**Background**

University groups that study how people work with robots need a humanoid of adult height. It must move among people, look at them, gesture, and hand over small objects. Walking machines cost more than these groups can spend. The product is a humanoid robot with a screen face, two arms and five-finger hands, on fixed legs that stand on a two-wheel self-balancing board.

**Goals**

- Stand between 1.5 and 1.85 m tall, and pass an 800 mm door with the arms hanging.
- Reach at least 550 mm from shoulder to fingertip.
- Carry 2 kg in each hand: for any time with the upper arms hanging and the elbows bent 30 degrees or less, for two minutes with the forearms level, and for seconds at arm's length.
- Move each of the ten digits by itself.
- Turn the head at least 80 degrees and nod at least 25 degrees, each way.
- Travel at 2.5 km/h.
- Run for two hours at an average of 75 W, on 36 V, for which the labs have chargers.

**Constraints**

- 50 robots a year.
- At most 30 kg, so that two people can lift it.
- Dry rooms with flat floors, 15 to 30 °C.
- An emergency stop takes the power from every drive within one second, whatever the software does.
- One person can steady the robot while it is switched on or off.
- It takes the labs' usual equipment: a 7-inch touch display, a computer of 85 x 56 mm with holes on 58 x 49 mm, and a depth camera with two M4 holes 75 mm apart.
- Manufacturing cost aim: 9,000 euros a robot.
- The maker is a small robot workshop. A tool that serves only one shape may cost 2,000 euros at most, and two fitters build and wire each robot.

# The design

## What 2 kg in a hand does to the arm

The load sits 55 mm beyond the wrist's axis and 25 mm to the palm's side of it. From the elbow that is 86 + 154 + 55 = 295 mm, and from the shoulder's lift axis 505 mm. I allow 1.0 kg for the upper arm with its elbow, and 0.9 kg for forearm and hand, centred 0.2 m past the elbow.

- Forearm level: 2 x 9.81 x 0.295 + 0.9 x 9.81 x 0.2 = 7.6 N m at the elbow.
- Arm's length: 9.9 N m from the load and 4.9 N m from the arm, so 14.8 N m at the shoulder.
- Across the upper arm's turn joint, 125 mm below the shoulder: 7.5 + 2.5 = 10 N m of tilt.
- On the wheels: 26 kg of robot and 4 kg of load, 294 N.

## Layout

| Question | Choice | Alternative, and why it loses |
|---|---|---|
| What carries the body | Steel columns, aluminium plates and posts, with covers hung on them | Load-bearing printed legs: at the 45 x 51 mm ankle a 2.5 mm nylon shell has about a twentieth of the bending stiffness of a 30 x 2 steel tube |
| Steering | Wheels at different speeds, chassis halves bonded to one shaft | Halves that twist, as on a ridden board: two rigid legs joined at the hip prevent it |
| Battery | Under the hip plate | In the base: the pack is 46 mm high and the room 47 mm, with a motor cable crossing it |
| Finger drive | Servos in the forearm, with lines | Servos in the palm: five footprints of 36 x 32 mm do not fit beside the wrist and thumb servos |
| Turning joints | A thin bearing beside the servo | The servo's 6 mm shaft alone: 10,000 / 21.2 mm³ = 470 MPa |
| Shoulder swing | Servo geared 28 to 42 | Direct drive: its motor blocks the axis, where the arm's cables must pass |

The legs set the face's height. Each column is 828.5 mm long. At the wheels' peak torque of 2 x 12 N m a column bears 12 N m: 10 MPa, and 1.1 mm of bend at the hip. Stiffness for balancing, not strength, favours this tube, and its 26 mm bore carries cables.

## Torque, axis by axis

| Axis | Needs at worst, N m | Has, continuous / stall |
|---|---|---|
| Shoulder swing | 14.8 | 12 / 24.3 |
| Shoulder lift | 14.8 | 8 / 16.2 |
| Upper-arm turn, within the controller's limit | 3.4 | 3.5 / 8.2 |
| Elbow | 7.6 | 8 / 16.2 |
| Forearm turn, wrist bent 45 degrees | 1.1 from the load, up to 0.2 from the hand | 1.3 / 2.5 |
| Wrist | about 1.4 | 1.7 / 3.3 |
| Head nod, 1 kg at 80 mm | 0.8 | 1.3 / 2.5 |
| Finger | 0.4 | 0.85 / 1.9 |

The finger figure takes a quarter of 2 kg on the middle segment. Three hinges on a 5.5 mm radius, a 7 mm pulley and an assumed 60% line efficiency give 0.6 x 2.36 x 0.6 = 0.85 N m. The thumb has two hinges on its lines, so 0.57 N m.

A wrist servo of 1.3 N m would fall short of the 1.4 that a fully bent wrist needs. I therefore buy the low-profile servo with slower gears: 300 degrees a second instead of 400 gives 1.3 x 4 / 3 = 1.7 N m, and 3.3 at stall. The motor still draws 4 A, within the 5 A of its driver channel.

With upper arm and bent forearm level, 2 kg would load the upper-arm turn with 7.6 N m, 93% of stall. While the servos' currents show a load in the hand, the controller therefore keeps the forearm within 20 degrees of the vertical plane through the upper arm, once this is raised more than 25 degrees. Up to there the turn bears 7.6 x sin 25° = 3.2 N m. Beyond, with the wrist bent away from that plane, it bears 2 x 9.81 x (0.24 x sin 20° + 0.06) + 0.9 x 9.81 x 0.2 x sin 20° = 3.4 N m, 41% of stall.

The swing gears are module 1.5, 52.5 mm apart. At stall the tooth force is 16.2 / 0.021 / cos 20° = 820 N. A second bearing therefore supports the pinion, in the same printed ring as the drum's bearing, and one set-up finishes both seats.

Neck, upper arms and forearms share one turn module, used five times: a servo of standard size, turned hub, 40 x 52 x 7 bearing and printed cap. That serves the cost aim and keeps tilt off the servo shafts.

Swing and lift have steel stop pins 2 degrees past their range, which protect the cables and covers.

## Ten digits on lines

Each digit has its own servo and two braided lines, one to curl it and one to open it. Curling a finger turns the servo 3 x 90 x 5.5 / 7 = 212 degrees, so I buy 270-degree servos. The lines cross the wrist on its axis, so bending the wrist does not pull them. In the palm they run in PTFE tubes. Crossed steel cords make each further hinge follow the one before it.

## Materials at 50 robots a year

The tool limit rules out moulds for dozens of shells and joints. Sintered nylon needs no tools and no draft, and allows clamps, bosses and cable ways in one piece. Its bearing and pin seats are bored or reamed.

| Family | Material | Process, and what it asks of the shape |
|---|---|---|
| Covers, joints, hands | PA12 | Nylon powder; 2.5 mm walls on most covers |
| Chassis halves | Aluminium A356 | Sand-cast with 2 degrees of draft, then milled; one pattern, since the second half is the first turned round |
| Hip, shoulder and yoke plates | Aluminium 6061-T6 | Laser-cut flat, holes finished in jigs |
| Turn hubs, shoulder drums | Aluminium 6061-T6 | Turned |
| Swing gears | Aluminium 7075-T6 | Turned, hobbed, hard anodised |
| Torso posts | Aluminium 6063-T6 | Sawn slotted profile, tapped ends |
| Columns and flanges | Steel S235 | Sawn tube, laser-cut flanges, welded |
| Pivot shaft, axle clamps | Steel S235 | Sawn tube; laser-cut plate |
| Electronics tray | Aluminium 5052-H32 | Laser-cut; spreads the converters' heat |
| Line sheaves | Acetal | Turned in one chucking |

Bought: 26 servos, two hub motors with tyres, bearings, battery, converters, display, computer, camera and lidar. Balance-board hub motors serve the cost aim, as they include axle, bearings and tyre.

## Power, cables and the stop

The pack holds 36 V x 4.5 Ah = 162 Wh. Converters make 12 V for each arm, 7.4 V for each hand and 5 V for the computer. An arm's four large-current servos draw 28 A at stall, within its converter's 30 A.

Each arm's cables pass through the hollow shoulder drum, leave the hub at its back, and loop outside behind the upper arm and across the elbow. Wheel supply and data go down the left leg. Charging and power-button leads go up the right.

The stop button has two contacts. One tells the wheel controller to brake. The other is the only feed of both contactors' coils. The servos lose power at once, the wheels after a capacitor's delay of 0.4 to 0.9 s.

## Building and reaching into it

1. Thread the sleeves on the shaft and bond the chassis halves to it. Fit controller, wheels and decks.
2. Bolt on the columns, then the hip plate with its posts. Strap in the battery and fit the tray.
3. Fit the shoulder plate with neck base and shoulder drives, then the covers.
4. Build the head, then each arm from its upper end outward, and hang it on the shoulder. Screws in the fingertips draw the lines taut.

Three screws release a forearm's covers. The harness is unplugged first, and the servo driver stays on the frame with the servos' leads plugged in.

A handle bolted to the posts steadies the robot. For charging it lies on this handle and the tyres, with the stop button 24 mm clear of the floor.

## Does it meet the brief?

| Target | Verdict |
|---|---|
| 1.5 to 1.85 m tall | Met: 1,655 mm |
| 800 mm door | Met: 595 mm over the arms, below 650 with the cable loop |
| Reach 550 mm | Met: 636 mm |
| 2 kg a hand, elbows at 30 degrees | To be tested: the elbow needs at most 4.4 N m of its 8, and a wrist bent fully forward about 1.4 of its 1.7 |
| Two minutes, forearms level | To be tested: the elbow is at 95% of its rating inside printed nylon, and the wrist at up to 82% of its own; the forearm turn, with the wrist bent 45 degrees sideways, needs about all of its 1.3 N m, so its servo must get slower gears, as the wrist's has |
| Seconds at arm's length | To be tested: the lift is at 91% of stall; both arms forward tip the robot by 30 N m against the wheels' 24, so the controller leans it back as they rise |
| Each digit alone | Met: one servo each |
| Head 80 and 25 degrees | Met: 90 and 45; with the head turned aside, the controller keeps the downward nod within 30 |
| 2.5 km/h | To be tested with the balancing |
| Two hours at 75 W | Missed with an aged pack, else to be tested: 162 / 75 = 2.16 h from a new pack, a margin of 8%; to last two hours at 80% of its capacity it must hold 150 / 0.8 = 188 Wh; it has to be worked out whether cells of 5.2 Ah can give its 45 A, or where a larger pack goes, as this one hangs 7 mm above the lidar |
| 30 kg | To be weighed: 26 kg by estimate, and the changes, whose mass is still open, must add no more than 4 kg |
| Dry rooms, 15 to 30 °C | To be tested at 30 °C; vents instead of seals |
| Stop within one second | To be tested: 0.9 s at most by design |
| Steadied by one person | To be tested: the handle is there for it |
| Labs' equipment | Met: the face takes the 7-inch display, the 85 x 56 mm computer on holes at 58 x 49 mm, and the camera on two M4 screws 75 mm apart |
| 9,000 euros | Not costed; printing, the repeated turn module, the single casting pattern and bought wheels serve it, but parts and labour have to be priced before release |
| Tools to 2,000 euros | Not costed; the casting pattern is the main one, and the foundry has to be asked its price |
| 50 a year, two fitters on each | Not shown: the hours to build and wire one robot have to be worked out |

Weak spots that must change before release: no joint has a brake, so the arms sink without power. Their 12 V servos need brakes that close when it goes, and that can be freed by hand if an arm has caught someone; the added mass and room, and the current that holds them open, have to be worked out. The robot has no stand and falls when it is stopped unless someone holds it. Fixed skids before and behind the wheels must catch it, with reach worked out for a stop at full speed while the brakes hold both loaded arms forward, and floor clearance for leaning back under that load; it then charges standing, as it can no longer lie on its tyres. The lift has no gear stage like the swing's, which keeps the shoulder hub to 102 mm but leaves little torque to spare. It needs that stage, for 14.8 / 24.3 = 61% of stall, in a larger hub that still clears the upper arm close below it. None of the changes named here and in the table is in the model yet: it still has the 162 Wh pack, the forearm turn's 1.3 N m servo and the lift without a gear stage, and it lacks the brakes and skids.

design.py (build123d, millimetres) builds the pieces and their assembly, and ends with product, the parts list, where each made piece names the folder of its shop programs. Its other words: bodies: what moves as one, the first standing still; joins: how the copies of a body hold; joints: a tree, each at 0 in the pose drawn; couples: gears, screws, belts and cables; rolls: how it runs on the floor; cables: drawn only; order: each copy with the way it comes from, and how far; show: about six seconds of the product at work; along: threaded on before the wire is fixed; yearly: how many are made in a year; spec: the ratings, loads, sizes and flows of such a product; drives: what moves each axis; tools: tool points with their payload; balances: it walks, flies, swims or balances; tolerances: datums, sizes and fits that matter, by piece. Part 1 of 5:

FILE: design.py
"""A printed humanoid upper body on fixed legs and a two-wheel balancing board. The front is -y, its left side +x."""

import functools
import math
from bisect import bisect
from collections import defaultdict
from contextlib import contextmanager
from itertools import accumulate
from typing import NamedTuple

from build123d import *


# ---------------------------------------------------------------- sizes

WALL = 2.5  # printed covers
SEAM = 0.5  # between covers, and between links that turn on each other
BOSS_D = 11
PRESS, METAL_PRESS = 0.09, 0.01  # interference on a diameter, in the reamed or bored seats of prints and in metal
PRINT_PLAY = 0.3  # where a face that is left as printed meets another
BOND = 0.1  # play on a diameter for epoxy: warm nylon would outgrow a press fit on the large bearings
SEAT_GAP = 0.3  # no bearing lies between two hard seats: a bonded outer ring stands this far off its housing, and a shaft ends this far inside its clamped inner ring

LEFT, RIGHT = 1, -1
HEAD_TURN = 4
POSE = {
    LEFT: dict(swing=6, lift=10, turn=33, elbow=56, forearm=59, wrist=11, opposition=45, thumb=13, index=42, middle=36, ring=38, little=29),
    RIGHT: dict(swing=12, lift=4, turn=72, elbow=26, forearm=25, wrist=3, opposition=32, thumb=26, index=78, middle=66, ring=76, little=70),
}
RANGE = dict(head_turn=(-90, 90), nod=(-45, 45), swing=(-90, 90), lift=(0, 180), turn=(-90, 90), elbow=(-25, 110), forearm=(-90, 90), wrist=(-45, 45), opposition=(0, 90), curl=(0, 90))  # an empty hand's thumb closes on the root of the index finger at 50 to 60
OVERRUN = 2  # swing and lift meet their hard stops this far past the controller's range

# Board
AXLE_Z, TRACK, TYRE_W, RIM_D, TREAD_COUNT = 119, 392, 66, 164, 22  # the tread is an even row of chevrons
AXLE_D, AXLE_FLAT = 16, 6  # the flattened 16 mm axle of a balance-board hub motor
DECK_Z, DECK_SEAM_Z = 149, 97
POD = [(58, 60, 92, 149, 13), (66, 72, 88, 149, 13), (76, 83, 86.5, 149, 13), (88, 92, 86, 149, 12), (104, 98, 86, 149, 11), (130, 100, 86, 149, 10), (156, 100, 86, 149, 10)]  # x, half depth, bottom, top, corner
POD_END = 160
SLEEVE = [(0.25, 20, 101, 140, 17), (15, 23, 100.5, 141.5, 17), (30, 32, 99, 145, 14), (45, 46, 95.5, 147.5, 13), (57.5, 59.5, 92.5, 149, 13)]
SLEEVE_RIBS, SLEEVE_GROOVE = 7, (2.2, 2)
GUARD = [[(148, 20), (150, 65), (155, 95), (163, 111), (177, 122)], [(177, 122), (179, 124.2)], [(179, 124.2), (196, 127), (214, 124)], [(214, 124), (216, 121.8)], [(216, 121.8), (228, 113), (235, 99)]]  # x, radius; a raised band runs over the crown
GUARD_INSIDE = [(150.5, 20), (152.5, 65), (157.5, 94), (165, 109.5), (178, 119.6), (196, 123.6), (214.5, 119.8), (226, 111.3), (232.5, 98.5)]
GUARD_TAIL = ((62, DECK_Z), (130, 185))  # y, z of the slope on which a mudguard ends behind, inside the tyre's line
PORTS, PORT_D = [(103, 106), (118, 106)], 8  # charge socket for a 5.5 x 2.1 plug, and power button, both M8 x 1
FLOOR_Z = (136, 141)
CHASSIS_PLAN = [(40, 15), (55, 47), (63, 61), (88, 85), (155, 88)]
CHASSIS_RIM, CHASSIS_DRAFT, PAD_Z = (5, 11), 2, 149.5
NOSE_X, NOSE_W, NOSE_Z = (30, 52), 36, 103  # the lug for the pivot shaft
SADDLE_X, SADDLE_W, SADDLE_Z = (138, 166), 48, 113.5  # the lug for the axle
SHAFT_D, SHAFT_PLAY, SHAFT_WALL, SHAFT_Z = 22, 0.06, 2, 124  # the halves are bonded to the shaft, since the legs cannot twist them
SHAFT_BORE, LOCK_X, LOCK_HOLE, BUSH_L = SHAFT_D - 2 * SHAFT_WALL, 42, 6.1, 6  # the lock bolts end in the shaft's wall and leave its bore to the cables
BUSH_BORE = 16  # the right motor's plug passes the bushes in the shaft's ends
CLAMP_T, AXLE_BORE = 5, 8  # the motor's cable leaves by the hollow axle
SOCKET_ROWS, CONTROLLER_SOCKETS = (84, 120), dict(supply=-26, gyro=-40, data=20, halt=34)  # x of the controller's two rows of sockets, and y in the inner row
MOTOR_PLUG, MOTOR_PLUG_Z, LEFT_PLUG = (24, 14, 10), 121, (102, -16)  # the right motor's plug goes in along x, the left one's along y at this place, with a loop of slack

# Legs
COLUMN_X, COLUMN_D, COLUMN_WALL = 93, 30, 2
FLANGE, FLANGE_T, FLANGE_BORE = (42, 70), 6, 22
FLANGE_BOLTS = [(x, y) for x in (-13, 13) for y in (-26, 26)]
CLAMP_SPREAD = 22
TOE_OUT, SOLE_T = 9, 3
SHOE = [(152, -41, 41, -100, 57, 2.8, -38), (160, -42, 42, -101, 58, 2.8, -38), (170, -41, 41, -97, 57, 2.7, -36), (182, -37, 37, -85, 54, 2.6, -29), (198, -32, 32, -66, 48, 2.5, -18), (218, -26.5, 26.5, -44, 38, 2.4, -6), (234, -23.5, 23.5, -32, 30, 2.3, 0), (245.5, -22.5, 22.5, -26, 27, 2.3, 0)]
SHOE_CLAMP_Z, ANKLE, ANKLE_D = 186, (6, 237), 26
COLLAR_PEG, COLLAR_PEG_AT, COLLAR_PEG_Y = 5, (0, 212), (34, 50)  # it enters the heel, and keeps the collar from turning on its two screws
SHIN = [(246, 72, 117, -25, 26), (262, 72, 118, -25, 27), (305, 68, 123, -28, 31), (350, 60, 130, -32, 39), (395, 53, 137, -36, 48), (440, 48, 144, -39, 55), (485, 48, 149, -41, 57), (530, 51, 151, -42, 52), (565.5, 60, 149, -42, 43)]
THIGH = [(594.5, 57, 151, -44, 44), (608, 53, 154, -47, 47), (635, 52, 157, -51, 50), (680, 46, 162, -56, 54), (725, 40, 163, -60, 58), (770, 34, 162, -63, 61), (815, 31, 160, -64, 63), (848, 31, 157, -64, 63), (875, 42, 153, -61, 61), (900, 56, 146, -55, 55), (925, 70, 136, -45, 45), (953, 88, 121, -27, 27)]
SHIN_CLAMPS, THIGH_CLAMPS = (365, 510), (660, 845)
THIGH_LINE = [(80, 889), (95, 862), (104, 832), (109, 790), (113, 720), (115, 645)]
LIGHT_LINE = (3, 6)
ANKLE_LAMP = ((SHIN[0][1] + SHIN[0][2]) / 2, -20.5, 264)  # where the lamp shines into the back of the ankle's light guide
LAMP, LAMP_LED = (16, 8, 3), (5, 1.5)
KNEE_X, KNEE_Z, KNEE_D, KNEE_BAND = 106, 580, 78, (89, 90, 28)
KNEE_RING, KNEE_FACE = (44, 40), -55
LIGHT_LEAD = (-4, -20.5)  # the way of the lighting leads past the column

# Pelvis and torso; rows are z, x from and to, y from and to, fullness
PELVIS = [(886, -100, 100, -61, 58, 3.5), (912, -108, 108, -66, 64, 3.5), (950, -116, 116, -70, 70, 3.5), (985, -120, 120, -72, 72, 3.5), (1005, -120, 120, -72, 72, 3.5), (1025, -120, 120, -72, 72, 3.5)]
GROIN = ((58, 886), (124, 960))  # the slope on which the thigh meets the pelvis
WAISTBAND = (1002, 1024, 1.5)  # from, to, proud
BELT_Z, WINDOW, WINDOW_Y = (995, 1000), [(-37, 894), (37, 894), (33, 961), (-33, 961)], -56
LIDAR_AT, CROTCH_LEAD = (0, -30, 894), (30, 889)
TORSO = [(1025.5, -119, 119, -71, 71, 3.5), (1060, -120, 120, -73, 70, 3.5), (1110, -123, 123, -76, 69, 3.4), (1160, -127, 127, -79, 69, 3.3), (1205, -134, 134, -81, 70, 3.2), (1240, -141, 141, -82, 72, 3.2), (1262, -146, 146, -86, 73, 3.2), (1285, -153, 153, -89, 74, 3.2), (1310, -165, 165, -88, 74, 3.2), (1340, -170, 170, -83, 73, 3.2), (1370, -165, 165, -72, 68, 3), (1392, -154, 154, -60, 60, 2.8), (1402, -138, 138, -54, 55, 2.6), (1415, -105, 105, -49, 50, 2.3), (1430, -61, 61, -45, 45, 2.1), (1441, -45, 45, -42, 42, 2), (1451, -41, 41, -41, 41, 2), (1460, -41, 41, -41, 41, 2)]
CHEST_SEAM = [(0, 1252), (70, 1249), (112, 1252), (135, 1261), (180, 1292)]
PANEL, PANEL_ARCH, PANEL_Z, PANEL_Y, PANEL_RING = (54, 68, 8), 5, 1236, (-90, -79), (42, 37)
STOP_Z, STOP_Y = 1218, 70
HANDLE_Z, HANDLE_Y, HANDLE_LEG, HANDLE_GRIP = 1352, 112, (16, 38), (14, 24)  # the robot is steadied and laid down by it, and then lies on it and the tyres, with the stop button 24 clear of the floor
HIP_Z, HIP_PLATE, HIP_T = 990, (228, 130, 48), 8
HIP_WINDOW, HIP_WAY, HIP_WAY_Y = (48, 52, 12), (28, 12, 5.5), 50
BATTERY = ((-58, 58), (-37.5, 37.5), (936, 982))  # ten 21700 cells in two layers, with wrap and protection board; it hangs under the hip plate
STRAP_X, STRAP_W, STRAP_T = 28, 12, 2.5
POST_X, POST, POST_SLOT = 48, (20, 40), 6  # 20 x 40 profile with slot 6
TOP_Z, TOP_PLATE, TOP_T = 1384, (252, 72, 12), 6
COLUMN_Z = (PAD_Z + FLANGE_T, HIP_Z - FLANGE_T)
POST_LENGTH, POST_THREAD = TOP_Z - HIP_Z - HIP_T, 17
TRAY_Y, TRAY_X, TRAY_Z, TRAY_TONGUE = (20, 23), 106, (1034, 1222), (42, 1254)  # aluminium: it spreads the converters' heat and leads it into the posts
STANDOFF, SPACER = (4.2, 10), 7
POWER_BOARD, POWER_BOARD_Z, POWER_HOLES = (136, 76, 1.6), 1078, [(x, y) for x in (-63, 0, 63) for y in (-33, 33)]
POWER_PLUGS = dict(battery=(23, -25), contactor=(45, -25), left_arm=(51, 27), right_arm=(37, 27), left_hand=(23, 27), right_hand=(9, 27), computer=(-16, 27), stop=(-34, 32), servo_coil=(-51, 32), wheel_coil=(-63, 2), halt=(-47, -32))  # the first two are angled, and open toward the hip plate
PLUG_BEND_Y = 61  # the leads of the upright XT30 plugs bend here, behind their sleeved cups
SERVO_BOARDS = [(-60, 1165), (0, 1165), (60, 1165)]
CONVERTER_Z = dict(left_arm=1062, right_arm=1116, left_hand=1170, right_hand=1224)
SIDE_UNITS, SIDE_PITCH = dict(servo_contactor=(-86, 1085), wheel_contactor=(86, 1085), light_fuses=(-86, 1175), computer=(86, 1175)), 48  # on the tray, outside the posts
CONVERTER_DEPTH, CONTACTOR_DEPTH, FUSES_DEPTH, SMALL_CONVERTER_DEPTH = 30, 40, 12, 18
TRAY_WAY, TRAY_WAY_SIZE = (80, 1130), (32, 26, 7)

# Head; the outline is x, z of one half, the sections are y and how far they lie inside it
HEAD = [(0, 1654), (40, 1651), (73, 1642), (99, 1628), (111, 1608), (114, 1580), (111, 1545), (103, 1514), (90, 1486), (73, 1470), (41, 1458), (0, 1455)]
HEAD_MID, HEAD_WALL = 1555, 3
FACE_Y = -100
FACE = [(FACE_Y + y, inset) for y, inset in [(0, 11), (1, 7.5), (3, 4.5), (6, 2.2), (10, 0.7), (14, 0)]]
SKULL = [(FACE_Y + 14.4, 0), (-62, 0), (-38, 0.8), (-15, 3), (6, 7.5), (24, 14.5), (39, 24), (49, 36), (54, 50)]
SCREEN, SCREEN_Z, CAMERA_Z, MOUTH = (157, 92), 1566, 1495, (35.5, 15, 4)
GRILLE, GRILLE_PITCH, GRILLE_HOLE = (48, 1624), 3.8, 2
EAR, EAR_SIZE = (-52, 1568), (30, 11)
NECK_Z, NOD, NOD_LEAN, NECK_GAP = 1420, (-29, 1485), 45, (49, 1515)
NOD_LEAD, PLUG_WAY = (20, -30), (4.4, 10, 2)  # a slot that a servo's three-pin plug passes
CHIN_NOTCH, SKULL_VENTS = (30, 1458.5), [(x, z) for x in (-22, 22) for z in (1592, 1599, 1606, 1613)]  # air enters at the neck and leaves by the vents
NECK_CLIP, NECK_CLIP_SIZE = (22.5, 1538), (11, 8.4, 8)  # y, z of the clip that takes the pull of the neck's leads
NECK_BUSH, NECK_BUSH_LIP = (16, 12), 4  # lines the shoulder plate where the head's leads slide through it, and leads them in over a round lip
INTERFACE_SOCKETS = (-28, -16, -4, 8)
SPEAKER = ((30, 12), (FACE_Y + 5, FACE_Y + 12))
COMPUTER_Z, BOARD_SPACER, COMPUTER_HOLES = 1580, 12, [(x, z) for x in (-39, 19) for z in (-24.5, 24.5)]  # 58 x 49, as on a Raspberry Pi

# Arm; both arms have the same lengths
SHOULDER_Z, RING_X, LIFT_X, RING_D, HUB_D = 1340, 152, 224, 110, 102
SHOULDER_LIGHT, SHOULDER_LIGHT_X = (RING_D, HUB_D + 1), (7, 13)
HUB_FACE = RING_X + SHOULDER_LIGHT_X[1] + 2 * SEAM - LIFT_X
HUB_SIDE = [(-15, 51), (10, 37), (32, 6), (46, -24), (31, -43), (10, -51)]
UPPER_ARM, TO_ELBOW, TO_FOREARM, FOREARM = 125, 85, 86, 154
MODULE, GEAR_TEETH, PINION_TEETH, BACKLASH, GEAR_X = 1.5, 42, 28, 0.12, (126, 138)
GEAR_CENTRES = MODULE * (GEAR_TEETH + PINION_TEETH) / 2
DRUM_BORE, DRUM_PILOT, DRUM_PILOT_L, DRUM_NECK, DRUM_FLANGE, DRUM_FLANGE_T = 20, 24, 4, 42, 65, 4
DRUM_THREAD = (10, 13)  # tapped and drilled depth
PINION_PIN, PINION_RECESS, PINION_BEARING_X = (8, 20), 1.5, 140  # the pinion is centred on the horn, and its pin runs in a bearing in the shoulder ring
PINION_W, PINION_SINK = GEAR_X[1] - GEAR_X[0], (29, 1)  # the heads of its screws lie in a turned recess, clear of the bearing's lug
PINION_PIN_D = PINION_PIN[0] - 0.02  # ground to f7, so that it slides into the bearing
PINION_LUG, SERVO_PLATE_W = (16, 3.2, 15), 60  # half width and both edges of the foot of the lug that holds this bearing, and the width of the plate round the servo: these two bear the tooth force
RING_DOWEL, RING_DOWELS, DOWEL_PLAY = (3, 16), [(44, 0), (-44, 0)], 0.04  # pressed into the housing; they lead the ring on before the pinion's pin meets its bearing
RING_DOWEL_DEPTH = RING_DOWEL[1] / 2 + 2
SWING_STOP, SWING_STOP_R = (6, 20), 24  # a steel pin in the gear meets two lugs of the housing
LIFT_STOP, LIFT_STOP_R, LIFT_STOP_DEPTH = (6, 10), 20, 5  # a steel pin in the pivot plate runs in a groove of the hub
HUB_PORT, SLEEVE_Y = (-36, 25), (24, 48)  # x, z of the harness's way out of the hub's back: neither yoke nor cap passes here in the lift
YOKE_DOWEL, YOKE_DOWELS, YOKE_DOWEL_HOLE = (5, 16), [(-14, -72.5), (14, -72.5)], 4.97  # they carry the lift's torque; their holes are reamed through plate and arm when these are screwed together
YOKE_Y, YOKE_T = 33, 5
ARM_D, ARM_TOP = 88, -55
ARM_PORT, ARM_PORT_X, CAP_PORT = (12, -80), 32, (25.5, -72)  # y, z and inner end of the grommet in the arm's outer side; x, z of the holes for the cap lights' leads
EGG = [(-17, 47), (3, 40), (19, 23), (37, -7), (50, -38), (55, -68), (43, -94), (19, -106), (-4, -107), (-29, -94), (-44, -67), (-52, -28), (-52, 4), (-43, 30), (-31, 43)]
BACK_EGG = [(0, 26), (17, 20), (25.5, 2), (26, -20), (33, -39), (42, -59), (38, -79), (22, -97), (0, -105)]  # half of the cap on the back, whose neck clears the harness
EGG_RISE = [(33.3, 0), (40, 0.02), (46, 0.12), (51, 0.32), (55, 0.62), (57.5, 1)]  # y, and how far the outline has become the round crown
EGG_RING_Z, EGG_RING, EGG_CROWN = -60, (63, 58), 70
LID_PEGS, LID_PEG, MAGNET = (14, -14), (7.5, 2.9), (6, 3)  # magnets on two pegs hold the lid on the heads of the cap's screws
FORK_D, FORK_X, FORK_BOSS, CHEEK_X, CHEEK_R, WINDOW_X = 90, (35, 43), 9.6, (28, 34.5), 19, 29
CARRIER_X, CARRIER_BACK, CARRIER_R = (-22, 16), 26, 29.5
CARRIER_DUCTS, CARRIER_VENTS = (3, ((-12, 6), (9, 27), (30, 46))), ((-12, 6), (9, 27))  # depth and heights of the air ducts along both sides of the servo, and the vents behind it
CUP_D, CUP_FLARE, CUP_TOP = 88, 4, -47
CUP_VENTS, CUP_SLITS = [(y, z) for y in (-3, 14) for z in (-54.5, -63, -71.5, -80)], (-61, -77)
FORK_LIP, HORN_SLEEVE = (5, 12, 20), (5, 3.2, 4.5)  # proud, high, half wide; steel sleeves take the clamp of the elbow's horn screws and spread its torque
FORK_PORT = (23, -30)  # x, z of the harness's way through the back
HARNESS_D, THIN_HARNESS_D, GROMMET_L, GROMMET_PLAY = 7.5, 3.3, 10, 0.2
SHOULDER_GROMMET, ARM_GROMMET, ELBOW_GROMMET = (14, HARNESS_D + THIN_HARNESS_D), (9, THIN_HARNESS_D), (10.3, HARNESS_D)  # split rubber sleeves that grip the cables at each end of their outer loops
FOREARM_ROWS = [(-125.5, -33, 33, -29.5, 29.5, 2.4), (-95, -36.5, 36.5, -34, 34, 2.4), (-60, -40.5, 40.5, -39, 39, 2.3), (-25, -43, 43, -42.5, 42.5, 2.1), (-0.2, -43, 43, -43, 43, 2)]
FOREARM_WALL, LUG_X, LUG_R = 2.2, (25.5, 34.5), 13
FOREARM_PORT, PORT_Y, DRIVER, DRIVER_EARS = (0, -42), 36, ((-19, 19), (20, 25), (-56, -30)), (28, -45)  # the driver stands on the frame, so that the cover comes off without a lead
SERVO_PLUG, CHANNELS = (2.54, 7.8, 14), 8  # the servos' plugs go into angled headers on its upper edge
FOREARM_VENTS, FOREARM_SIDE_HOLE = [(x, z) for x in (-11, 11) for z in (-9, -15, -64, -71, -78, -85, -92, -99)], -75
UPPER_BED, LOWER_BED, SPINE_Y, BED_END, GUIDE_Z = (-14, -9), (-6, -1), (1, 6), -109.5, (-124, -119)  # the servos go into their beds head first, from behind, so that no lead passes a window
LINE_D, LINE_PIN, LINE_PIN_AT, LINE_LUG_X = 0.5, (6, 50), (-12.3, -105), (18.5, 26.5)  # the lines turn toward the wrist's axis on this pin
RAIL_HALF = (14, 8.5)  # half the depth of the frame's side rails: along the lines, whose pull bends them, and at the wrist
THROAT_X, THROAT_GAP, THROAT_R = (-15, -8.4), 1.2, 4  # they cross the wrist on its axis, so that it does not pull them
GUIDE_PIN, GUIDE_PIN_X = (-1.5, GUIDE_Z[1] - 1.5), 2.7  # y, z and inner end of the steel pin that the lines run over in the guide; it lies centred on the throat and is bonded in an open groove, into which they press it
HAND_LEAD, PALM_CHANNEL, THUMB_LEAD = (19, 13), (-2, 4), (-8.5, -57)  # the leads of the hand's two servos pass the guide, and are laid into the palm from its back
PULLEY_R, PULLEY_D, PULLEY_GROOVES, PULLEY_TOP = 7, 16.4, (-2.6, 0.9), 3
KNOT_R, KNOT_POCKET, GROOVE_PORT = 4.8, (2, 3), 1.4  # each line goes in by a port in its groove and through an eye, and its knot lies sunk in the pulley's far face

# Hand, drawn for the left; the thumb is at -x
PALM = [(-25, 21), (25, 21), (25, -15), (28, -23), (41, -39), (44.5, -47), (46, -60), (0, -72), (-47.5, -68), (-47.5, -38), (-42, -30), (-28, -21), (-25, -15)]
PALM_Y, COVER_T = (-14.5, 13), 2.5
KNUCKLES = dict(index=(-38, -77, -9), middle=(-13, -80, -3), ring=(12, -77, 3), little=(36.5, -69, 9))  # x, z, splay
KNUCKLE_Y, KNUCKLE_W, KNUCKLE_KEY = -8, 22, (12, 14.6, 17.5)
PROXIMAL, MIDDLE, TIP, THUMB_PROXIMAL = 54, 26, 24, 40
DIGIT_W, DIGIT_R, TONGUE_W, DIGIT_PLAY, TENDON_R = 19, 8.5, 10, 0.3, 5.5
PIN_D, PIN_L = 3, 18
PIN_PLAY, TENDON_HOLE = 0.2, 1.8  # each line runs straight and free in a bore of its own, from sheave to sheave
SHEAVE, SHEAVE_BORE, SHEAVE_GROOVE, SHEAVE_SLOT = (12.4, 2.6), 3.1, 1.6, 3.2  # a sheave turns freely on each pin that the lines pass, and the curling line makes a full turn round it
CORD_D, CORD_GROOVE = 0.7, 1.7  # crossed steel cords, 7 x 19, 400 N, roll off a drum on one fork onto a drum on the tongue after next
TONGUE_CORD, FORK_CORD, KNUCKLE_CORD = (3.3, -12.5), (6.1, 12.5), (7.1, 9.5)  # x of such a drum, and z of the screw nipple that holds its cords
NIPPLE, NIPPLE_EYE, NIPPLE_EYE_Z = (4, 5), 1.6, 1.8  # it goes in from the side; at a tongue the cords' tails are drawn taut through a slot and clamped, and can be reset
DIGIT_SHOULDER = DIGIT_R + 0.8  # from a hinge to the next segment's end, which meets the fork's heel when the digit is straight
ANCHOR, ANCHOR_Z, ANCHOR_EYE, EYE_D, ANCHOR_ROOM = (5, 11, 3), -17.8, 3.6, 1.2, (-21, -12.5)  # both lines are knotted behind it, and its screw draws them taut
THUMB_AT, THUMB_JOINT, THUMB_LEAN = (-35.5, 5, -27.5), (27, -6), 50
LINER_D, LINER_R, LINER_GROOVE = 1.6, 7, (1.9, 2)  # in the palm each line runs in a PTFE tube, flared at its ends, which lies in a groove of the palm's guide
LINER_X, LINER_Z, LINER_END = dict(index=-17.4, middle=-14.6, ring=-11.8, little=-9), (-32.5, -41), 24  # where the grooves begin and first bend, and how far from its knuckle each bends again
PALM_FLOOR, SERVO_PEG, PEG_SLOT = -1.5, (-21, -55), (7.6, 6.4)
THUMB_TOP, THUMB_PORT = 9, (-3.5, -16)  # its lines come from the palm in two such tubes, the curling one across its axis
THUMB_HUB_D, THUMB_SADDLE = 16, (-100, 10)  # a saddle in the palm bears the hub between these angles, where lines and grip press it

# Bearings of the sizes 6812, 6808, 625 and 688: bore, outside, width, and the flange of the F625
SWING_BEARING, TURN_BEARING, PIVOT_BEARING, PINION_BEARING, PIVOT_FLANGE = (60, 78, 10), (40, 52, 7), (5, 16, 5), (8, 16, 5), (18, 1)

# The turn joint that neck, upper arm and forearm share; its z = 0 is the face of the link that turns
TURN_CAP_D, TURN_LIP, TURN_HORN_Z, TURN_FLANGE_D, TURN_RECESS = 76, 2.5, 12.5, 43, (22, 6)
TURN_DECK = (TURN_LIP + TURN_BEARING[2], 19)
TURN_CABLE = (0, -33)
TURN_BOLTS = (8.5, 13)  # they pass midway between the screws of the forearm's servos
LEAD_NOTCH = (7, 5)  # the servo's lead and its boot pass the deck here


class Servo(NamedTuple):
    """The output points along +z and ends at z = 0; the case lies toward +x."""

    x: tuple
    width: float
    z: tuple
    tab: float
    tab_z: tuple
    holes: list
    horn: tuple = ()  # diameter, thickness, bolt circle
    shaft: float = 6


LARGE = Servo((-16, 49), 30, (-56, -8), 8, (-23, -19.5), [(x, y) for x in (-20.5, 53.5) for y in (-8.5, 8.5)], (30, 5, 22), 8)
STANDARD = Servo((-10, 30), 20, (-43, -6), 7, (-16, -13.5), [(x, y) for x in (-14.5, 34.5) for y in (-5, 5)], (20, 4, 14))  # 49 x 10 holes
LOW = STANDARD._replace(z=(-32, -6))  # the low-profile case
MEDIUM = Servo((-8, 28), 15, (-37, -5), 6, (-14, -12), [(-11.5, 0), (31.5, 0)])
THIN = Servo((-5.5, 24.5), 10, (-33, -5), 4.5, (-12, -10), [(-8, 0), (27, 0)])
SPLINE, SPLINE_TEETH, SPLINE_L, SPLINE_PLAY = (5.4, 5.9), 25, 4.6, 0.04  # the 25-tooth servo spline: root and tips


def mount(origin, x, z):
    return Location(Plane(origin, x_dir=x, z_dir=z))


def circle_of(d, count=4, first=45):
    return [(d / 2 * math.cos(a), d / 2 * math.sin(a)) for a in (math.radians(first + k * 360 / count) for k in range(count))]


def both(*spots):
    """Each spot and its mirror image."""
    return [(s * u, v) for u, v in spots for s in (1, -1)]


# Where the servos sit in their links
TURN_SERVO = mount((0, 0, TURN_HORN_Z), (1, 0, 0), (0, 0, -1))
SWING_SERVO = mount((GEAR_X[0], 0, -GEAR_CENTRES), (0, 0, -1), (1, 0, 0))
LIFT_SERVO = mount((0, -YOKE_Y, 0), (-1, 0, 0), (0, -1, 0))
ELBOW_SERVO = mount((CHEEK_X[0], 0, 0), (0, 0, 1), (1, 0, 0))
WRIST_SERVO = mount((LUG_X[0], 0, 0), (0, 0, -1), (1, 0, 0))
THUMB_SERVO = Pos(*THUMB_AT)
NOD_AT = Pos(0, *NOD)
NOD_SERVO = NOD_AT * Rot(-NOD_LEAN, 0, 0) * mount((LUG_X[0], 0, 0), (0, 0, 1), (1, 0, 0))
FINGER_SERVOS = {name: mount((x, bed[1] + MEDIUM.tab_z[1], z), (0, 0, way), (0, -1, 0)) for name, x, bed, z, way in [("thumb", -17, UPPER_BED, -45, 1), ("index", -9, LOWER_BED, -75, -1), ("middle", 0, UPPER_BED, -45, 1), ("ring", 9, LOWER_BED, -75, -1), ("little", 17, UPPER_BED, -45, 1)]}
KNUCKLE_AT = {name: Pos(x, KNUCKLE_Y, z) * Rot(0, -splay, 0) for name, (x, z, splay) in KNUCKLES.items()}
THUMB_KNUCKLE = Pos(-THUMB_JOINT[0], 0, THUMB_JOINT[1]) * Rot(0, THUMB_LEAN, 0) * Rot(0, 0, -90)
UPPER_ARM_TURN, FOREARM_TURN, NECK_TURN = Pos(0, 0, -UPPER_ARM), Pos(0, 0, -TO_FOREARM) * Rot(0, 0, 90), Pos(0, 0, NECK_Z) * Rot(180, 0, 0)
NECK_HUB = NECK_TURN * Rot(0, 0, 90)  # the long side of its bolts lies across the neck

# ---------------------------------------------------------------- screws

# Machine screws go in with medium thread lock. Only those of the hand covers, ankles and pivots are in view
HEADS = {"ISO4762": lambda d: ({2.5: 4.5, 3: 5.5, 4: 7, 5: 8.5, 6: 10}[d], d), "ISO7380": lambda d: (1.9 * d, 0.55 * d), "TAPPING": lambda d: (1.9 * d, 0.83 * d)}
SPRING_WASHERS, WASHER_PLAY = {3: (3.2, 7, 0.6), 4: (4.3, 9, 1)}, 0.6  # DIN 6796: bore, outside, thickness. They keep the preload of short screws, and of those that clamp nylon to metal
CLEARANCE = {2.2: 2.6, 2.5: 2.9, 2.9: 3.4, 3: 3.4, 3.5: 4, 4: 4.5, 5: 5.5, 6: 6.6}


class Screws(NamedTuple):
    """A set of like screws, driven along way; their heads, or the spring washers under them, bear at seat on that axis."""

    standard: str
    d: float
    length: float
    way: str
    seat: float
    spots: list
    washer: bool = False

    @property
    def name(self):
        return {"ISO4762": "Cap screw M", "ISO7380": "Button screw M", "TAPPING": "Tapping screw "}[self.standard] + f"{self.d:g}x{self.length:g}"

    def along(self, depth):
        return self.seat + (depth if self.way[0] == "+" else -depth)


def horn_screws(servo, length, grip):
    return Screws("ISO4762", 3, length, "-z", grip, circle_of(servo.horn[2]))


def tab_screws(servo):
    d, length = {LARGE.width: (3.5, 13), STANDARD.width: (2.9, 9.5)}[servo.width]
    return Screws("TAPPING", d, length, "-z", servo.tab_z[1], servo.holes)


LOCK_BOLT = Screws("ISO4762", 6, 10, "+z", NOSE_Z + 2, [(LOCK_X, 0)])
AXLE_BOLTS = Screws("ISO4762", 6, 20, "+z", AXLE_Z - AXLE_FLAT - CLAMP_T, [(x, y) for x in (145, 159) for y in (-16, 16)])
CONTROLLER_SCREWS = Screws("ISO4762", 4, 10, "+z", FLOOR_Z[0] - 3, [(x, y) for x in (88, 124) for y in (-68, 63)], washer=True)
GYRO_SCREWS = Screws("ISO4762", 3, 8, "+z", FLOOR_Z[0] - 4, [(143, 36), (143, 64)])
DECK_SCREWS = Screws("ISO4762", 4, 8, "-z", 143.6, [(COLUMN_X, -46), (COLUMN_X, 46)], washer=True)
PAN_SCREWS = Screws("ISO4762", 4, 10, "+z", FLOOR_Z[0] - 4, [(x, y) for x, v in ((110.5, 72), (141.5, 74)) for y in (-v, v)], washer=True)
GUARD_SCREWS = Screws("TAPPING", 3.5, 13, "+z", DECK_Z - WALL, [(152.5, -40), (152.5, 40)])
HUB_CAP_SCREWS = Screws("ISO4762", 3, 8, "-x", 28.5, circle_of(130, 3, 90))
FOOT_BOLTS = Screws("ISO4762", 6, 16, "-z", PAD_Z + FLANGE_T, [(COLUMN_X + x, y) for x, y in FLANGE_BOLTS])
HIP_BOLTS = Screws("ISO4762", 6, 14, "+z", HIP_Z - FLANGE_T, both(*FOOT_BOLTS.spots))
POST_ENDS = both((POST_X, -10), (POST_X, 10))
POST_FOOT_BOLTS = Screws("ISO4762", 5, 20, "+z", HIP_Z, POST_ENDS)
POST_TOP_BOLTS = Screws("ISO4762", 5, 20, "-z", TOP_Z + TOP_T, POST_ENDS)
STRAP_SCREWS = Screws("ISO4762", 4, 10, "+z", HIP_Z - 3, both((STRAP_X, -46), (STRAP_X, 46)), washer=True)
PELVIS_SCREWS = {side: Screws("TAPPING", 3.5, 16, "-z", HIP_Z + HIP_T, both((46, side * 54))) for side in (-1, 1)}
LIDAR_SCREWS = Screws("TAPPING", 2.2, 6.5, "-z", LIDAR_AT[2] + 2, both((23.5, LIDAR_AT[1])))
TRAY_SCREWS = Screws("ISO4762", 4, 8, "-y", TRAY_Y[1], both((POST_X, 1128), (POST_X, 1208)))
HANDLE_SCREWS = Screws("ISO4762", 4, 12, "-y", POST[1] / 2 + 6, both((POST_X, HANDLE_Z - 12), (POST_X, HANDLE_Z + 12)), washer=True)
POWER_SCREWS = Screws("ISO4762", 3, 8, "-y", TRAY_Y[1] + SPACER + POWER_BOARD[2], [(x, POWER_BOARD_Z + z) for x, z in POWER_HOLES])
SERVO_BOARD_SCREWS = Screws("ISO4762", 3, 8, "-y", POWER_SCREWS.seat, [(x + s * 22, z + s * 17) for x, z in SERVO_BOARDS for s in (1, -1)])
CONVERTER_SCREWS = Screws("ISO4762", 3, 6, "+y", TRAY_Y[0] - 2, [*both(*[(32, z) for z in CONVERTER_Z.values()]), *((x, z + s * SIDE_PITCH / 2) for x, z in SIDE_UNITS.values() for s in (1, -1))], washer=True)
BELLY_SCREWS = Screws("TAPPING", 3.5, 16, "-y", TRAY_Y[1] + 3, both((76, 1048), (76, 1208)))
CHEST_SCREWS = Screws("TAPPING", 3.5, 22, "-y", 8, both((82, SHOULDER_Z + 24)))
BREAST_SCREWS = Screws("TAPPING", 3.5, 16, "-y", 6, both((26, 1290)))
CROTCH_SCREWS = Screws("TAPPING", 3.5, 16, "-y", 6, both((42, 912)))
PANEL_SCREWS = Screws("TAPPING", 2.9, 9.5, "-y", PANEL_Y[1] + 3, both((17, PANEL_Z - 24)))
ANKLE_SCREWS = [Screws("TAPPING", 2.9, 9.5, way, s * 27.5, [ANKLE]) for way, s in (("-x", 1), ("+x", -1))]
HOUSING_BOLTS = Screws("ISO4762", 4, 20, "+z", TOP_Z - SHOULDER_Z - 10, [(x, y) for x in (72, 98) for y in (-24, 24)], washer=True)
RING_SCREWS = Screws("TAPPING", 3.5, 16, "+x", RING_X - 8, circle_of(89))
DRUM_BOLTS = Screws("ISO4762", 4, 20, "+z", -DRUM_FLANGE_T, [(x, y) for x in (-20, 20) for y in (-15, 15)])
GEAR_BOLTS = Screws("ISO4762", 4, 20, "+z", GEAR_X[0] - RING_X, circle_of(33, first=0))
GEAR_BUSH_L = GEAR_X[1] - GEAR_X[0] - DRUM_PILOT_L  # lines the gear's bore for the harness, up to the drum's pilot
PINION_SCREWS = horn_screws(LARGE, 16, PINION_W - PINION_SINK[1])._replace(standard="ISO7380")
SWING_TAB_SCREWS = Screws("TAPPING", 3.5, 13, "+z", LARGE.tab_z[0], LARGE.holes)
YOKE_SCREWS = Screws("TAPPING", 3.5, 13, "+y", -YOKE_Y - YOKE_T, both((14, -63), (14, -82)))
EGG_SCREWS = Screws("ISO4762", 4, 12, "+y", -YOKE_Y - 12.6, [(0, EGG_RING_Z + z) for z in LID_PEGS])
CARRIER_SCREWS = Screws("TAPPING", 3.5, 13, "-y", CARRIER_BACK + 4, [(x, z) for x in (-14, 8) for z in (40, 56)])
TURN_CAP_SCREWS = Screws("TAPPING", 2.9, 13, "+z", 3.5, circle_of(64))
TURN_LINK_BOLTS = Screws("ISO4762", 4, 16, "+z", -5, [(u * TURN_BOLTS[0], v * TURN_BOLTS[1]) for u in (1, -1) for v in (1, -1)], washer=True)
TURN_HORN_SCREWS = Screws("ISO4762", 3, 8, "+z", TURN_LIP + TURN_RECESS[1], circle_of(STANDARD.horn[2], first=45))
FOREARM_SCREWS = Screws("TAPPING", 2.9, 16, "-y", SPINE_Y[1] + 3, [*both((34.5, -20)), (0, -113.5)])
GUIDE_SCREWS = Screws("TAPPING", 2.9, 13, "+z", GUIDE_Z[0], both((21, 3.5)))
BED_SCREWS = Screws("TAPPING", 2.2, 6.5, "+z", MEDIUM.tab_z[0], MEDIUM.holes)
DRIVER_SCREWS = Screws("TAPPING", 2.2, 9.5, "-y", DRIVER[1][0] + 1.6, both(DRIVER_EARS))
LINE_SCREW = Screws("ISO4762", 2.5, 10, "+z", ANCHOR_ROOM[0] - 2.2, [(0, 0)])
SPLINE_SCREW = Screws("ISO4762", 2.5, 6, "-z", 1.5, [(0, 0)])
HAND_SCREWS = Screws("TAPPING", 2.2, 9.5, "+y", PALM_Y[0] - 1, [*both((19, 16)), (-44, -52)])
PALM_SCREW = Screws("TAPPING", 2.9, 13, "-y", 2, [(0, -55)])
NECK_BASE_SCREWS = Screws("TAPPING", 3.5, 16, "+z", TOP_Z, both((22, 26), (22, -26)))
SKULL_SCREWS = Screws("TAPPING", 3.5, 13, "+y", 28, both((17, 1545), (17, 1575)))
FACE_SCREWS = Screws("TAPPING", 3.5, 16, "-y", FACE_Y + 23, both((94, 1608), (82, 1502)))
DISPLAY_SCREWS = Screws("TAPPING", 2.2, 6.5, "-y", FACE_Y + 9.6, both((88, SCREEN_Z - 24), (88, SCREEN_Z + 24)))
COMPUTER_SCREWS = Screws("ISO4762", 2.5, 6, "-y", FACE_Y + 17.4, [(x, COMPUTER_Z + z) for x, z in COMPUTER_HOLES])  # the studs of the spacers
INTERFACE_SCREWS = COMPUTER_SCREWS._replace(seat=COMPUTER_SCREWS.seat + BOARD_SPACER + 1.6)
CLIP_SCREW = Screws("TAPPING", 2.9, 6.5, "+y", SKULL_SCREWS.seat - 1.3, [(9.5, NECK_CLIP[1])])
CAMERA_BOLTS = Screws("ISO4762", 4, 8, "-y", FACE_Y + 23.5, both((37.5, CAMERA_Z)))
CAMERA_BAR_SCREWS = Screws("TAPPING", 2.9, 9.5, "-y", CAMERA_BOLTS.seat, both((53, CAMERA_Z)))
ELBOW_HORN_SCREWS = horn_screws(LARGE, 10, HORN_SLEEVE[2])._replace(standard="ISO7380")
PIVOT_SCREW = Screws("ISO7380", 5, 10, "-z", PIVOT_BEARING[2], [(0, 0)])


def clamp_screws(heights, x=COLUMN_X):
    return Screws("TAPPING", 3.5, 16, "-y", 6, [(x + s * CLAMP_SPREAD, z) for z in heights for s in (1, -1)])


def pivot_at(x):
    """A pivot on the x axis: z points outward, from the face of the link that holds the insert."""
    return mount((x, 0, 0), (0, 0, 1), (math.copysign(1, x), 0, 0))


LIFT_PIVOT = mount((0, YOKE_Y, 0), (1, 0, 0), (0, 1, 0))
DRUM_AT = mount((RING_X - LIFT_X, 0, 0), (0, 0, -1), (1, 0, 0))
PINION_SEAT = Pos(0, -GEAR_CENTRES, PINION_BEARING_X - RING_X)
RING_LEADS = [(s * 18.5, -45.5) for s in (1, -1)]  # the lead of the shoulder's light takes the hole at the back

# ---------------------------------------------------------------- features

ADD, CUT, KEEP = Mode.ADD, Mode.SUBTRACT, Mode.INTERSECT
FAR = 2000
AXES = dict(x=Vector(1, 0, 0), y=Vector(0, 1, 0), z=Vector(0, 0, 1))
UPRIGHT = Plane((0, 0, 0), x_dir=(0, 0, 1), z_dir=(0, 1, 0))

def across(axis, at):
    """The sketch plane across an axis. Its coordinates are y, z for x; x, z for y; x, y for z."""
    return dict(x=Plane.YZ.offset(at), y=Plane.XZ.offset(-at), z=Plane.XY.offset(at))[axis]


def polygon(points, r=0):
    with BuildSketch() as sketch:
        Polygon(*points, align=None)
        if r:
            fillet(sketch.vertices(), r)
    return sketch.face()


def oblong(width, height, r=0, at=(0, 0)):
    with BuildSketch() as sketch, Locations(at):
        RectangleRounded(width, height, r) if r else Rectangle(width, height)
    return sketch.face()


def smooth(points):
    return Face(Wire([Edge.make_spline([Vector(*p) for p in points], periodic=True)]))


def lever(r, corners, corner_r=0):
    """A round end about the origin, joined by its tangents to the first and the last corner, which run anticlockwise."""
    def touch(p, way):
        a = math.atan2(p[1], p[0]) + way * math.acos(r / math.hypot(*p))
        return r * math.cos(a), r * math.sin(a)

    first, last = touch(corners[0], -1), touch(corners[-1], 1)
    with BuildSketch() as sketch:
        with BuildLine():
            Polyline(first, *corners, last)
            TangentArc(last, first, tangent=Vector(*last) - Vector(*corners[-1]))
        make_face()
        if corner_r:
            fillet([v for v in sketch.vertices() if math.hypot(v.X, v.Y) > r + 1], corner_r)
    return sketch.face()


def prism(face, axis, a, b):
    return Solid.extrude(across(axis, a) * face, AXES[axis] * (b - a))


def slab(face, axis, a, b, mode=ADD):
    add(prism(face, axis, a, b), mode=mode)


def block(xs, ys, zs, mode=ADD, r=0, axis="z"):
    u, v, w = dict(x=(ys, zs, xs), y=(xs, zs, ys), z=(xs, ys, zs))[axis]
    slab(oblong(abs(u[1] - u[0]), abs(v[1] - v[0]), r, (sum(u) / 2, sum(v) / 2)), axis, *w, mode)


def cylinders(d, axis, a, b, spots):
    return [Solid.make_cylinder(d / 2, abs(b - a), Plane(across(axis, min(a, b)).from_local_coords(tuple(p)), z_dir=AXES[axis])) for p in spots]


def rod(d, axis, a, b, spots=((0, 0),), mode=ADD):
    add(cylinders(d, axis, a, b, spots), mode=mode)


def hole(d, axis, a, b, spots=((0, 0),)):
    rod(d, axis, a, b, spots, CUT)


def turned(profile, axis="z", at=(0, 0), mode=ADD):
    """Revolves a profile of (radius, height) points, or such a face, about an axis."""
    face = profile if isinstance(profile, Face) else polygon(profile)
    add(Plane(across(axis, 0).from_local_coords(tuple(at)), z_dir=AXES[axis]) * Solid.revolve(Plane.XZ * face, 360, Axis.Z), mode=mode)


def seat(d, z, depth, lead=0.5):
    """A round seat sunk from z, with its lead-in."""
    way = math.copysign(1, depth)
    turned([(0, z), (d / 2 + lead, z), (d / 2, z + way * lead), (d / 2, z + depth), (0, z + depth)], mode=CUT)


def ring_groove(size, a, b, at=(0, 0)):
    """The groove for a light ring, from a to b along y."""
    outer, inner = (size[0] + PRINT_PLAY) / 2, (size[1] - PRINT_PLAY) / 2
    turned([(inner, a), (outer, a), (outer, b), (inner, b)], "y", at, CUT)


def head_room(screws):
    """The diameter of a counterbore for a screw's head or its washer."""
    return SPRING_WASHERS[screws.d][1] + WASHER_PLAY if screws.washer else round(HEADS[screws.standard](screws.d)[0] + 0.9)


def clear(screws, through, sink=0):
    """Clearance holes, and counterbores that reach sink behind the heads."""
    hole(CLEARANCE[screws.d], screws.way[1], screws.seat, screws.along(through), screws.spots)
    if sink:
        hole(head_room(screws), screws.way[1], screws.seat, screws.along(-sink), screws.spots)


def pilot(screws, start=0, past=1.5):
    """Holes for tapping screws."""
    hole(round(0.8 * screws.d, 1), screws.way[1], screws.along(start), screws.along(screws.length + past), screws.spots)


def tapped(screws, start, end):
    hole(screws.d, screws.way[1], screws.along(start), screws.along(end), screws.spots)


def bosses(screws, a, b, inside=None, d=BOSS_D):
    """Bosses from a to b on the screws' axis, which end in the wall of a cover if its inside is given."""
    for boss in cylinders(d, screws.way[1], a, b, screws.spots):
        add(boss & inside if inside else boss)


def servo_pocket(servo, mouth=0, play=0.4, far_play=None):
    """Room for a servo that goes in tail first, with pilot holes under its tabs."""
    half = servo.width / 2 + play
    block((servo.x[0] - play, servo.x[1] + play), (-half, half), (servo.z[0] - play, mouth), CUT)
    block((servo.x[0] - servo.tab - play, servo.x[1] + servo.tab + (far_play or play)), (-half, half), (servo.tab_z[0], mouth), CUT, 2)
    pilot(tab_screws(servo))


def spline(play=0.0):
    roots, tips = (circle_of(d + play, SPLINE_TEETH, k * 180 / SPLINE_TEETH) for k, d in enumerate(SPLINE))
    return [p for pair in zip(roots, tips) for p in pair]


def spline_socket(sink):
    """A broached socket for a servo's spline; the screw draws its floor onto the shaft's end."""
    slab(polygon(spline(SPLINE_PLAY)), "z", -SPLINE_L, 0, CUT)
    clear(SPLINE_SCREW, 2, sink)


def pivot_land(depth=6):
    """The land that a pivot bearing's inner ring is screwed against, and the hole of its insert. Its cone leads the fork on."""
    turned([(0, -1), (5.7, -1), (4.2, 0), (0, 0)])
    hole(6, "z", -depth, 0)


def pivot_seat():
    """A bore that is reamed right through the cheek, and the recess that stops the bearing's flange."""
    hole(PIVOT_FLANGE[0] + 2 * PRINT_PLAY, "z", 0, PIVOT_FLANGE[1])
    seat(PIVOT_BEARING[1] - PRESS, PIVOT_FLANGE[1], 14, 0.3)


def turn_socket():
    """What the fixed link of a turn joint has: the recess for the cap, and room for hub and servo."""
    seat(TURN_CAP_D + 0.4, SEAM, TURN_DECK[0] - SEAM)
    hole(TURN_BEARING[1] + 1, "z", 0, TURN_DECK[0] + SEAT_GAP)
    hole(TURN_BEARING[1] - 3, "z", 0, TURN_DECK[1] - 2)
    pilot(TURN_CAP_SCREWS)
    with Locations(TURN_SERVO):
        servo_pocket(STANDARD, TURN_HORN_Z)


def turn_towers():
    with Locations(TURN_SERVO):
        for a, b in ((-20, -8), (28, 39.5)):
            block((a, b), (-12.5, 12.5), (STANDARD.tab_z[0] - 10, TURN_HORN_Z - TURN_DECK[1] + 1))


def lead_notches():
    """One on each side of the servo's window, since the servo may lie either way round."""
    (width, depth), deck = LEAD_NOTCH, TURN_DECK[1]
    slab(oblong(width, STANDARD.width + 2 * depth, 2, (1, 0)), "z", deck - 3, deck + 1, CUT)


def turn_spigot(sink=0):
    """What the turning link of a turn joint has: a shoulder for the inner ring, a pilot for the hub, and four bolt holes."""
    r, end = (TURN_RECESS[0] - PRINT_PLAY) / 2, TURN_LIP + SEAT_GAP + 2
    turned([(0, 0), (TURN_FLANGE_D / 2, 0), (TURN_FLANGE_D / 2, TURN_LIP), (r, TURN_LIP), (r, end - 0.5), (r - 0.5, end), (0, end)])
    clear(TURN_LINK_BOLTS, 10, sink)


def involute(teeth, phase=0):
    """Spur teeth, 20 degrees; phase in teeth."""
    pitch = MODULE * teeth / 2
    base, root, tip = pitch * math.cos(math.radians(20)), pitch - 1.25 * MODULE, pitch + MODULE
    roll = lambda r: math.sqrt(max(r * r / base**2 - 1, 0)) - math.acos(min(base / r, 1))
    half = lambda r: (math.pi * MODULE / 2 - BACKLASH) / 2 / pitch + roll(pitch) - roll(r)
    point = lambda r, a: Vector(r * math.cos(a), r * math.sin(a))
    radii = [root + 0.4 * MODULE + (tip - root - 0.4 * MODULE) * k / 4 for k in range(5)]
    flank = [(root, half(radii[0]) + 0.3 * MODULE / root), *((r, half(r)) for r in radii)]
    edges, step = [], 2 * math.pi / teeth
    for k in range(teeth):
        mid = (k + phase) * step
        rise, fall = [point(r, mid - a) for r, a in flank], [point(r, mid + a) for r, a in flank[::-1]]
        edges += [Edge.make_spline(rise), Edge.make_line(rise[-1], fall[0]), Edge.make_spline(fall), Edge.make_line(fall[-1], point(root, mid + step - flank[0][1]))]
    return Face(Wire(edges))


# ---------------------------------------------------------------- lofted skins


def section(x, y0, y1, z0, z1, n, mid, side=0):
    """The outline across X at x: y0 to y1 wide at height mid, z0 to z1 high. n: 2 an ellipse, 3 full, 6 nearly square."""
    y, half, edges = (y0 + y1) / 2, (y1 - y0) / 2, []
    for high in (z1 - mid, z0 - mid):
        turns = [k * math.pi / 400 for k in range(401)]
        rise = [abs(math.sin(t)) ** (2 / n) if 0 < k < 400 else 0 for k, t in enumerate(turns)]
        fine = [Vector(x, y + half * math.copysign(abs(math.cos(t)) ** (2 / n), math.cos(t)), mid + high * r) for t, r in zip(turns, rise)]
        run = [0, *accumulate((b - a).length for a, b in zip(fine, fine[1:]))]
        spots = [(bisect(run, s := run[-1] * k / 12) - 1, s) for k in range(1, 12)]
        points = [fine[0], *(fine[i] + (fine[i + 1] - fine[i]) * ((s - run[i]) / (run[i + 1] - run[i])) for i, s in spots), fine[-1]]
        ways = [Vector(0, 0, way * high).normalized() * (run[-1] / 12) for way in (1, -1)]
        edges.append(Edge.make_spline(points, ways, parameters=list(range(13)), scale=False))
    return Wire([edges[side < 0], Edge.make_line((x, y0, mid), (x, y1, mid))] if side else edges)


def even(rows):
    """Rows at even steps, on curves that pass through the given ones and never overshoot them."""
    steps = [math.hypot(b[0] - a[0], max(abs(v - u) for u, v in zip(a[1:5], b[1:5]))) for a, b in zip(rows, rows[1:])]
    rates = [[(v - u) / h for u, v in zip(a, b)] for a, b, h in zip(rows, rows[1:], steps)]
    slopes = [rates[0], *([2 * p * q / (p + q) if p * q > 0 else 0 for p, q in zip(a, b)] for a, b in zip(rates, rates[1:])), rates[-1]]
    out, count = [], min(max(round(sum(steps) / 15), 12), 40)
    for i in range(count):
        s, k = i * sum(steps) / (count - 1), 0
        while k < len(steps) - 1 and s > steps[k]:
            s, k = s - steps[k], k + 1
        t, h = s / steps[k], steps[k]
        out.append([(1 + 2 * t) * (1 - t) ** 2 * a + t * (1 - t) ** 2 * h * p + t * t * (3 - 2 * t) * b + t * t * (t - 1) * h * q for a, b, p, q in zip(rows[k], rows[k + 1], slopes[k], slopes[k + 1])])
    return out


@functools.cache
def lofted(rows, wall, side):
    rows = [(*r[:5], r[5] if len(r) > 5 else 2.3, r[6] if len(r) > 6 else 0) for r in rows]
    if wall:
        near = [(rows[max(k - 1, 0)], rows[min(k + 1, len(rows) - 1)]) for k in range(len(rows))]
        rows = [[r[0], *(r[i] + wall * math.hypot(1, (b[i] - a[i]) / (b[0] - a[0])) * (1 if i % 2 else -1) for i in range(1, 5)), r[5], r[6] - side] for r, (a, b) in zip(rows, near)]
        rows[0][0], rows[-1][0] = rows[0][0] - 1, rows[-1][0] + 1
    return Solid.make_loft([UPRIGHT * section(*r, side) for r in even(rows)])


def skin(rows, wall=0.0, side=0):
    """A smooth upright body through rows; with wall, the room inside it; side -1 gives its front half, 1 its back half."""
    return lofted(tuple(rows), wall, side)


def shell(rows, side=0, wall=WALL):
    add(skin(rows, 0, side))
    add(skin(rows, wall, side), mode=CUT)


def tub(rows, wall=0.0, ruled=False):
    """A body along x through rounded rectangles: x, half depth, bottom, top, corner radius."""
    return Solid.make_loft([(across("x", x) * oblong(2 * (half - wall), z1 - z0 - 2 * wall, r - wall, (0, (z0 + z1) / 2))).outer_wire() for x, half, z0, z1, r in rows], ruled)


def row_at(rows, x):
    a, b = next((a, b) for a, b in zip(rows, rows[1:]) if x <= b[0] + 1e-6)
    return tuple(u + (v - u) * (x - a[0]) / (b[0] - a[0]) for u, v in zip(a, b))


def ribbon(points, width):
    """A band of even width in x along a smooth line of (x, z) points."""
    sides = [[Vector(x + s * width / 2, z) for x, z in points] for s in (1, -1)]
    return Face(Wire([Edge.make_spline(sides[0]), Edge.make_line(sides[0][-1], sides[1][-1]), Edge.make_spline(sides[1]), Edge.make_line(sides[1][0], sides[0][0])]))


def symmetric(half):
    """The whole outline from its half at +x."""
    return [*half, *((-u, v) for u, v in half[::-1] if u)]


def mirrored(piece):
    with BuildPart() as part:
        add(piece.mirror(Plane.YZ))
    return part.part


# ---------------------------------------------------------------- board


def drafted(face, z, height):
    """A feature of the casting that rises or hangs from z."""
    return extrude(across("z", z) * face, abs(height), dir=(0, 0, math.copysign(1, height)), taper=CHASSIS_DRAFT, mode=Mode.PRIVATE)


def chassis_plan(inset=0, lugs=()):
    with BuildSketch() as sketch:
        Polygon(*((x, -y) for x, y in CHASSIS_PLAN), *CHASSIS_PLAN[::-1], align=None)
        if inset:
            offset(amount=-inset, kind=Kind.INTERSECTION)
        for xs, width in lugs:
            add(oblong(xs[1] - xs[0] - 0.8, width - 0.8, 0, (sum(xs) / 2, 0)), mode=CUT)
        if inset:
            add(oblong(2 * NOSE_X[1] - 0.8, FAR), mode=CUT)
        fillet(sketch.vertices(), 4 if lugs else 6)
    return sketch.face()


@functools.cache
def chassis_casting(stock=0):
    """The chassis half as it leaves the sand; stock lies on the leg pad and the axle saddle."""
    top, (rim, depth) = FLOOR_Z[1], CHASSIS_RIM
    with BuildPart() as part:
        add(drafted(chassis_plan(), top, FLOOR_Z[0] - depth - top))
        pocket = drafted(chassis_plan(rim, [(SADDLE_X, SADDLE_W)]), FLOOR_Z[0] - depth, depth)
        add(pocket.fillet(2, pocket.edges().group_by(Axis.Z)[-1]), mode=CUT)
        add(drafted(oblong(NOSE_X[1] - NOSE_X[0], NOSE_W, 4, (sum(NOSE_X) / 2, 0)), top, NOSE_Z - top))
        add(drafted(oblong(SADDLE_X[1] - SADDLE_X[0], SADDLE_W, 4, (sum(SADDLE_X) / 2, 0)), top, SADDLE_Z - stock - top))
        add(drafted(oblong(FLANGE[0] + 2, FLANGE[1] + 2, 10, (COLUMN_X, 0)), top, PAD_Z + stock - top))
        fillet([e for e in part.edges() if abs(e.center().Z - top) + e.bounding_box().size.Z < 0.01 and abs(e.center().X - COLUMN_X) < FLANGE[0] / 2 + 2 and abs(e.center().Y) < FLANGE[1] / 2 + 2], 2)
        way = oblong(44, 14, 6.5, (COLUMN_X - 12, 0))  # cable way into the leg column
        for height in (PAD_Z + stock - top, FLOOR_Z[0] - top):
            add(extrude(across("z", top) * way, abs(height), dir=(0, 0, math.copysign(1, height)), taper=-CHASSIS_DRAFT, mode=Mode.PRIVATE), mode=CUT)
    return part.part


def make_chassis_half():
    with BuildPart() as part:
        add(chassis_casting())
        hole(SHAFT_D, "x", NOSE_X[0] - 1, NOSE_X[1] + 1, [(0, SHAFT_Z)])
        hole(AXLE_D, "x", SADDLE_X[0] - 0.5, SADDLE_X[1] + 1, [(0, AXLE_Z)])
        block((SADDLE_X[0] - 0.5, SADDLE_X[1] + 1), (-AXLE_D / 2, AXLE_D / 2), (SADDLE_Z, AXLE_Z), CUT)
        hole(11, "z", NOSE_Z, LOCK_BOLT.seat, LOCK_BOLT.spots)
        tapped(LOCK_BOLT, 0, SHAFT_Z - LOCK_BOLT.seat)
        tapped(AXLE_BOLTS, 0, 35)
        tapped(FOOT_BOLTS, 0, 22)
        for screws in (CONTROLLER_SCREWS, GYRO_SCREWS, DECK_SCREWS, PAN_SCREWS):
            tapped(screws, 0, 10)
    return part.part


def make_pivot_shaft():
    with BuildPart() as part:
        rod(SHAFT_D - SHAFT_PLAY, "x", -NOSE_X[1], NOSE_X[1])
        hole(SHAFT_BORE, "x", -NOSE_X[1], NOSE_X[1])
        hole(LOCK_HOLE, "z", -SHAFT_D, 0, both((LOCK_X, 0)))
    return part.part


def make_shaft_bush():
    with BuildPart() as part:
        turned([(BUSH_BORE / 2, -BUSH_L), (SHAFT_BORE / 2 - 0.1, -BUSH_L), (SHAFT_BORE / 2 - 0.1, 0), (SHAFT_D / 2 - 1, 0), (SHAFT_D / 2 - 1, 1), (BUSH_BORE / 2 + 0.8, 1), (BUSH_BORE / 2, 0)])
    return part.part


def make_axle_clamp():
    with BuildPart() as part:
        block(SADDLE_X, (-SADDLE_W / 2, SADDLE_W / 2), (AXLE_BOLTS.seat, AXLE_BOLTS.seat + CLAMP_T), r=3)
        clear(AXLE_BOLTS, CLAMP_T)
    return part.part


def make_ribbed_sleeve():
    (start, *_), (end, *_), (groove, depth) = SLEEVE[0], SLEEVE[-1], SLEEVE_GROOVE
    pitch = (end - start) / SLEEVE_RIBS
    with BuildPart() as part:
        for k in range(SLEEVE_RIBS):
            x = [start + k * pitch, start + k * pitch + groove, start + (k + 1) * pitch]
            add(tub([row_at(SLEEVE, v) for v in x[:2]], depth, True))
            add(tub([row_at(SLEEVE, v) for v in x[1:]], 0, True))
        add(tub([row_at(SLEEVE, 6), *SLEEVE[1:]], 3.6, True), mode=CUT)
        hole(SHAFT_D + 0.4, "x", 0, 10, [(0, SHAFT_Z)])
        hole(10.6, "z", 85, NOSE_Z + 3, LOCK_BOLT.spots)  # the lock bolt's head keys the sleeve
    return part.part
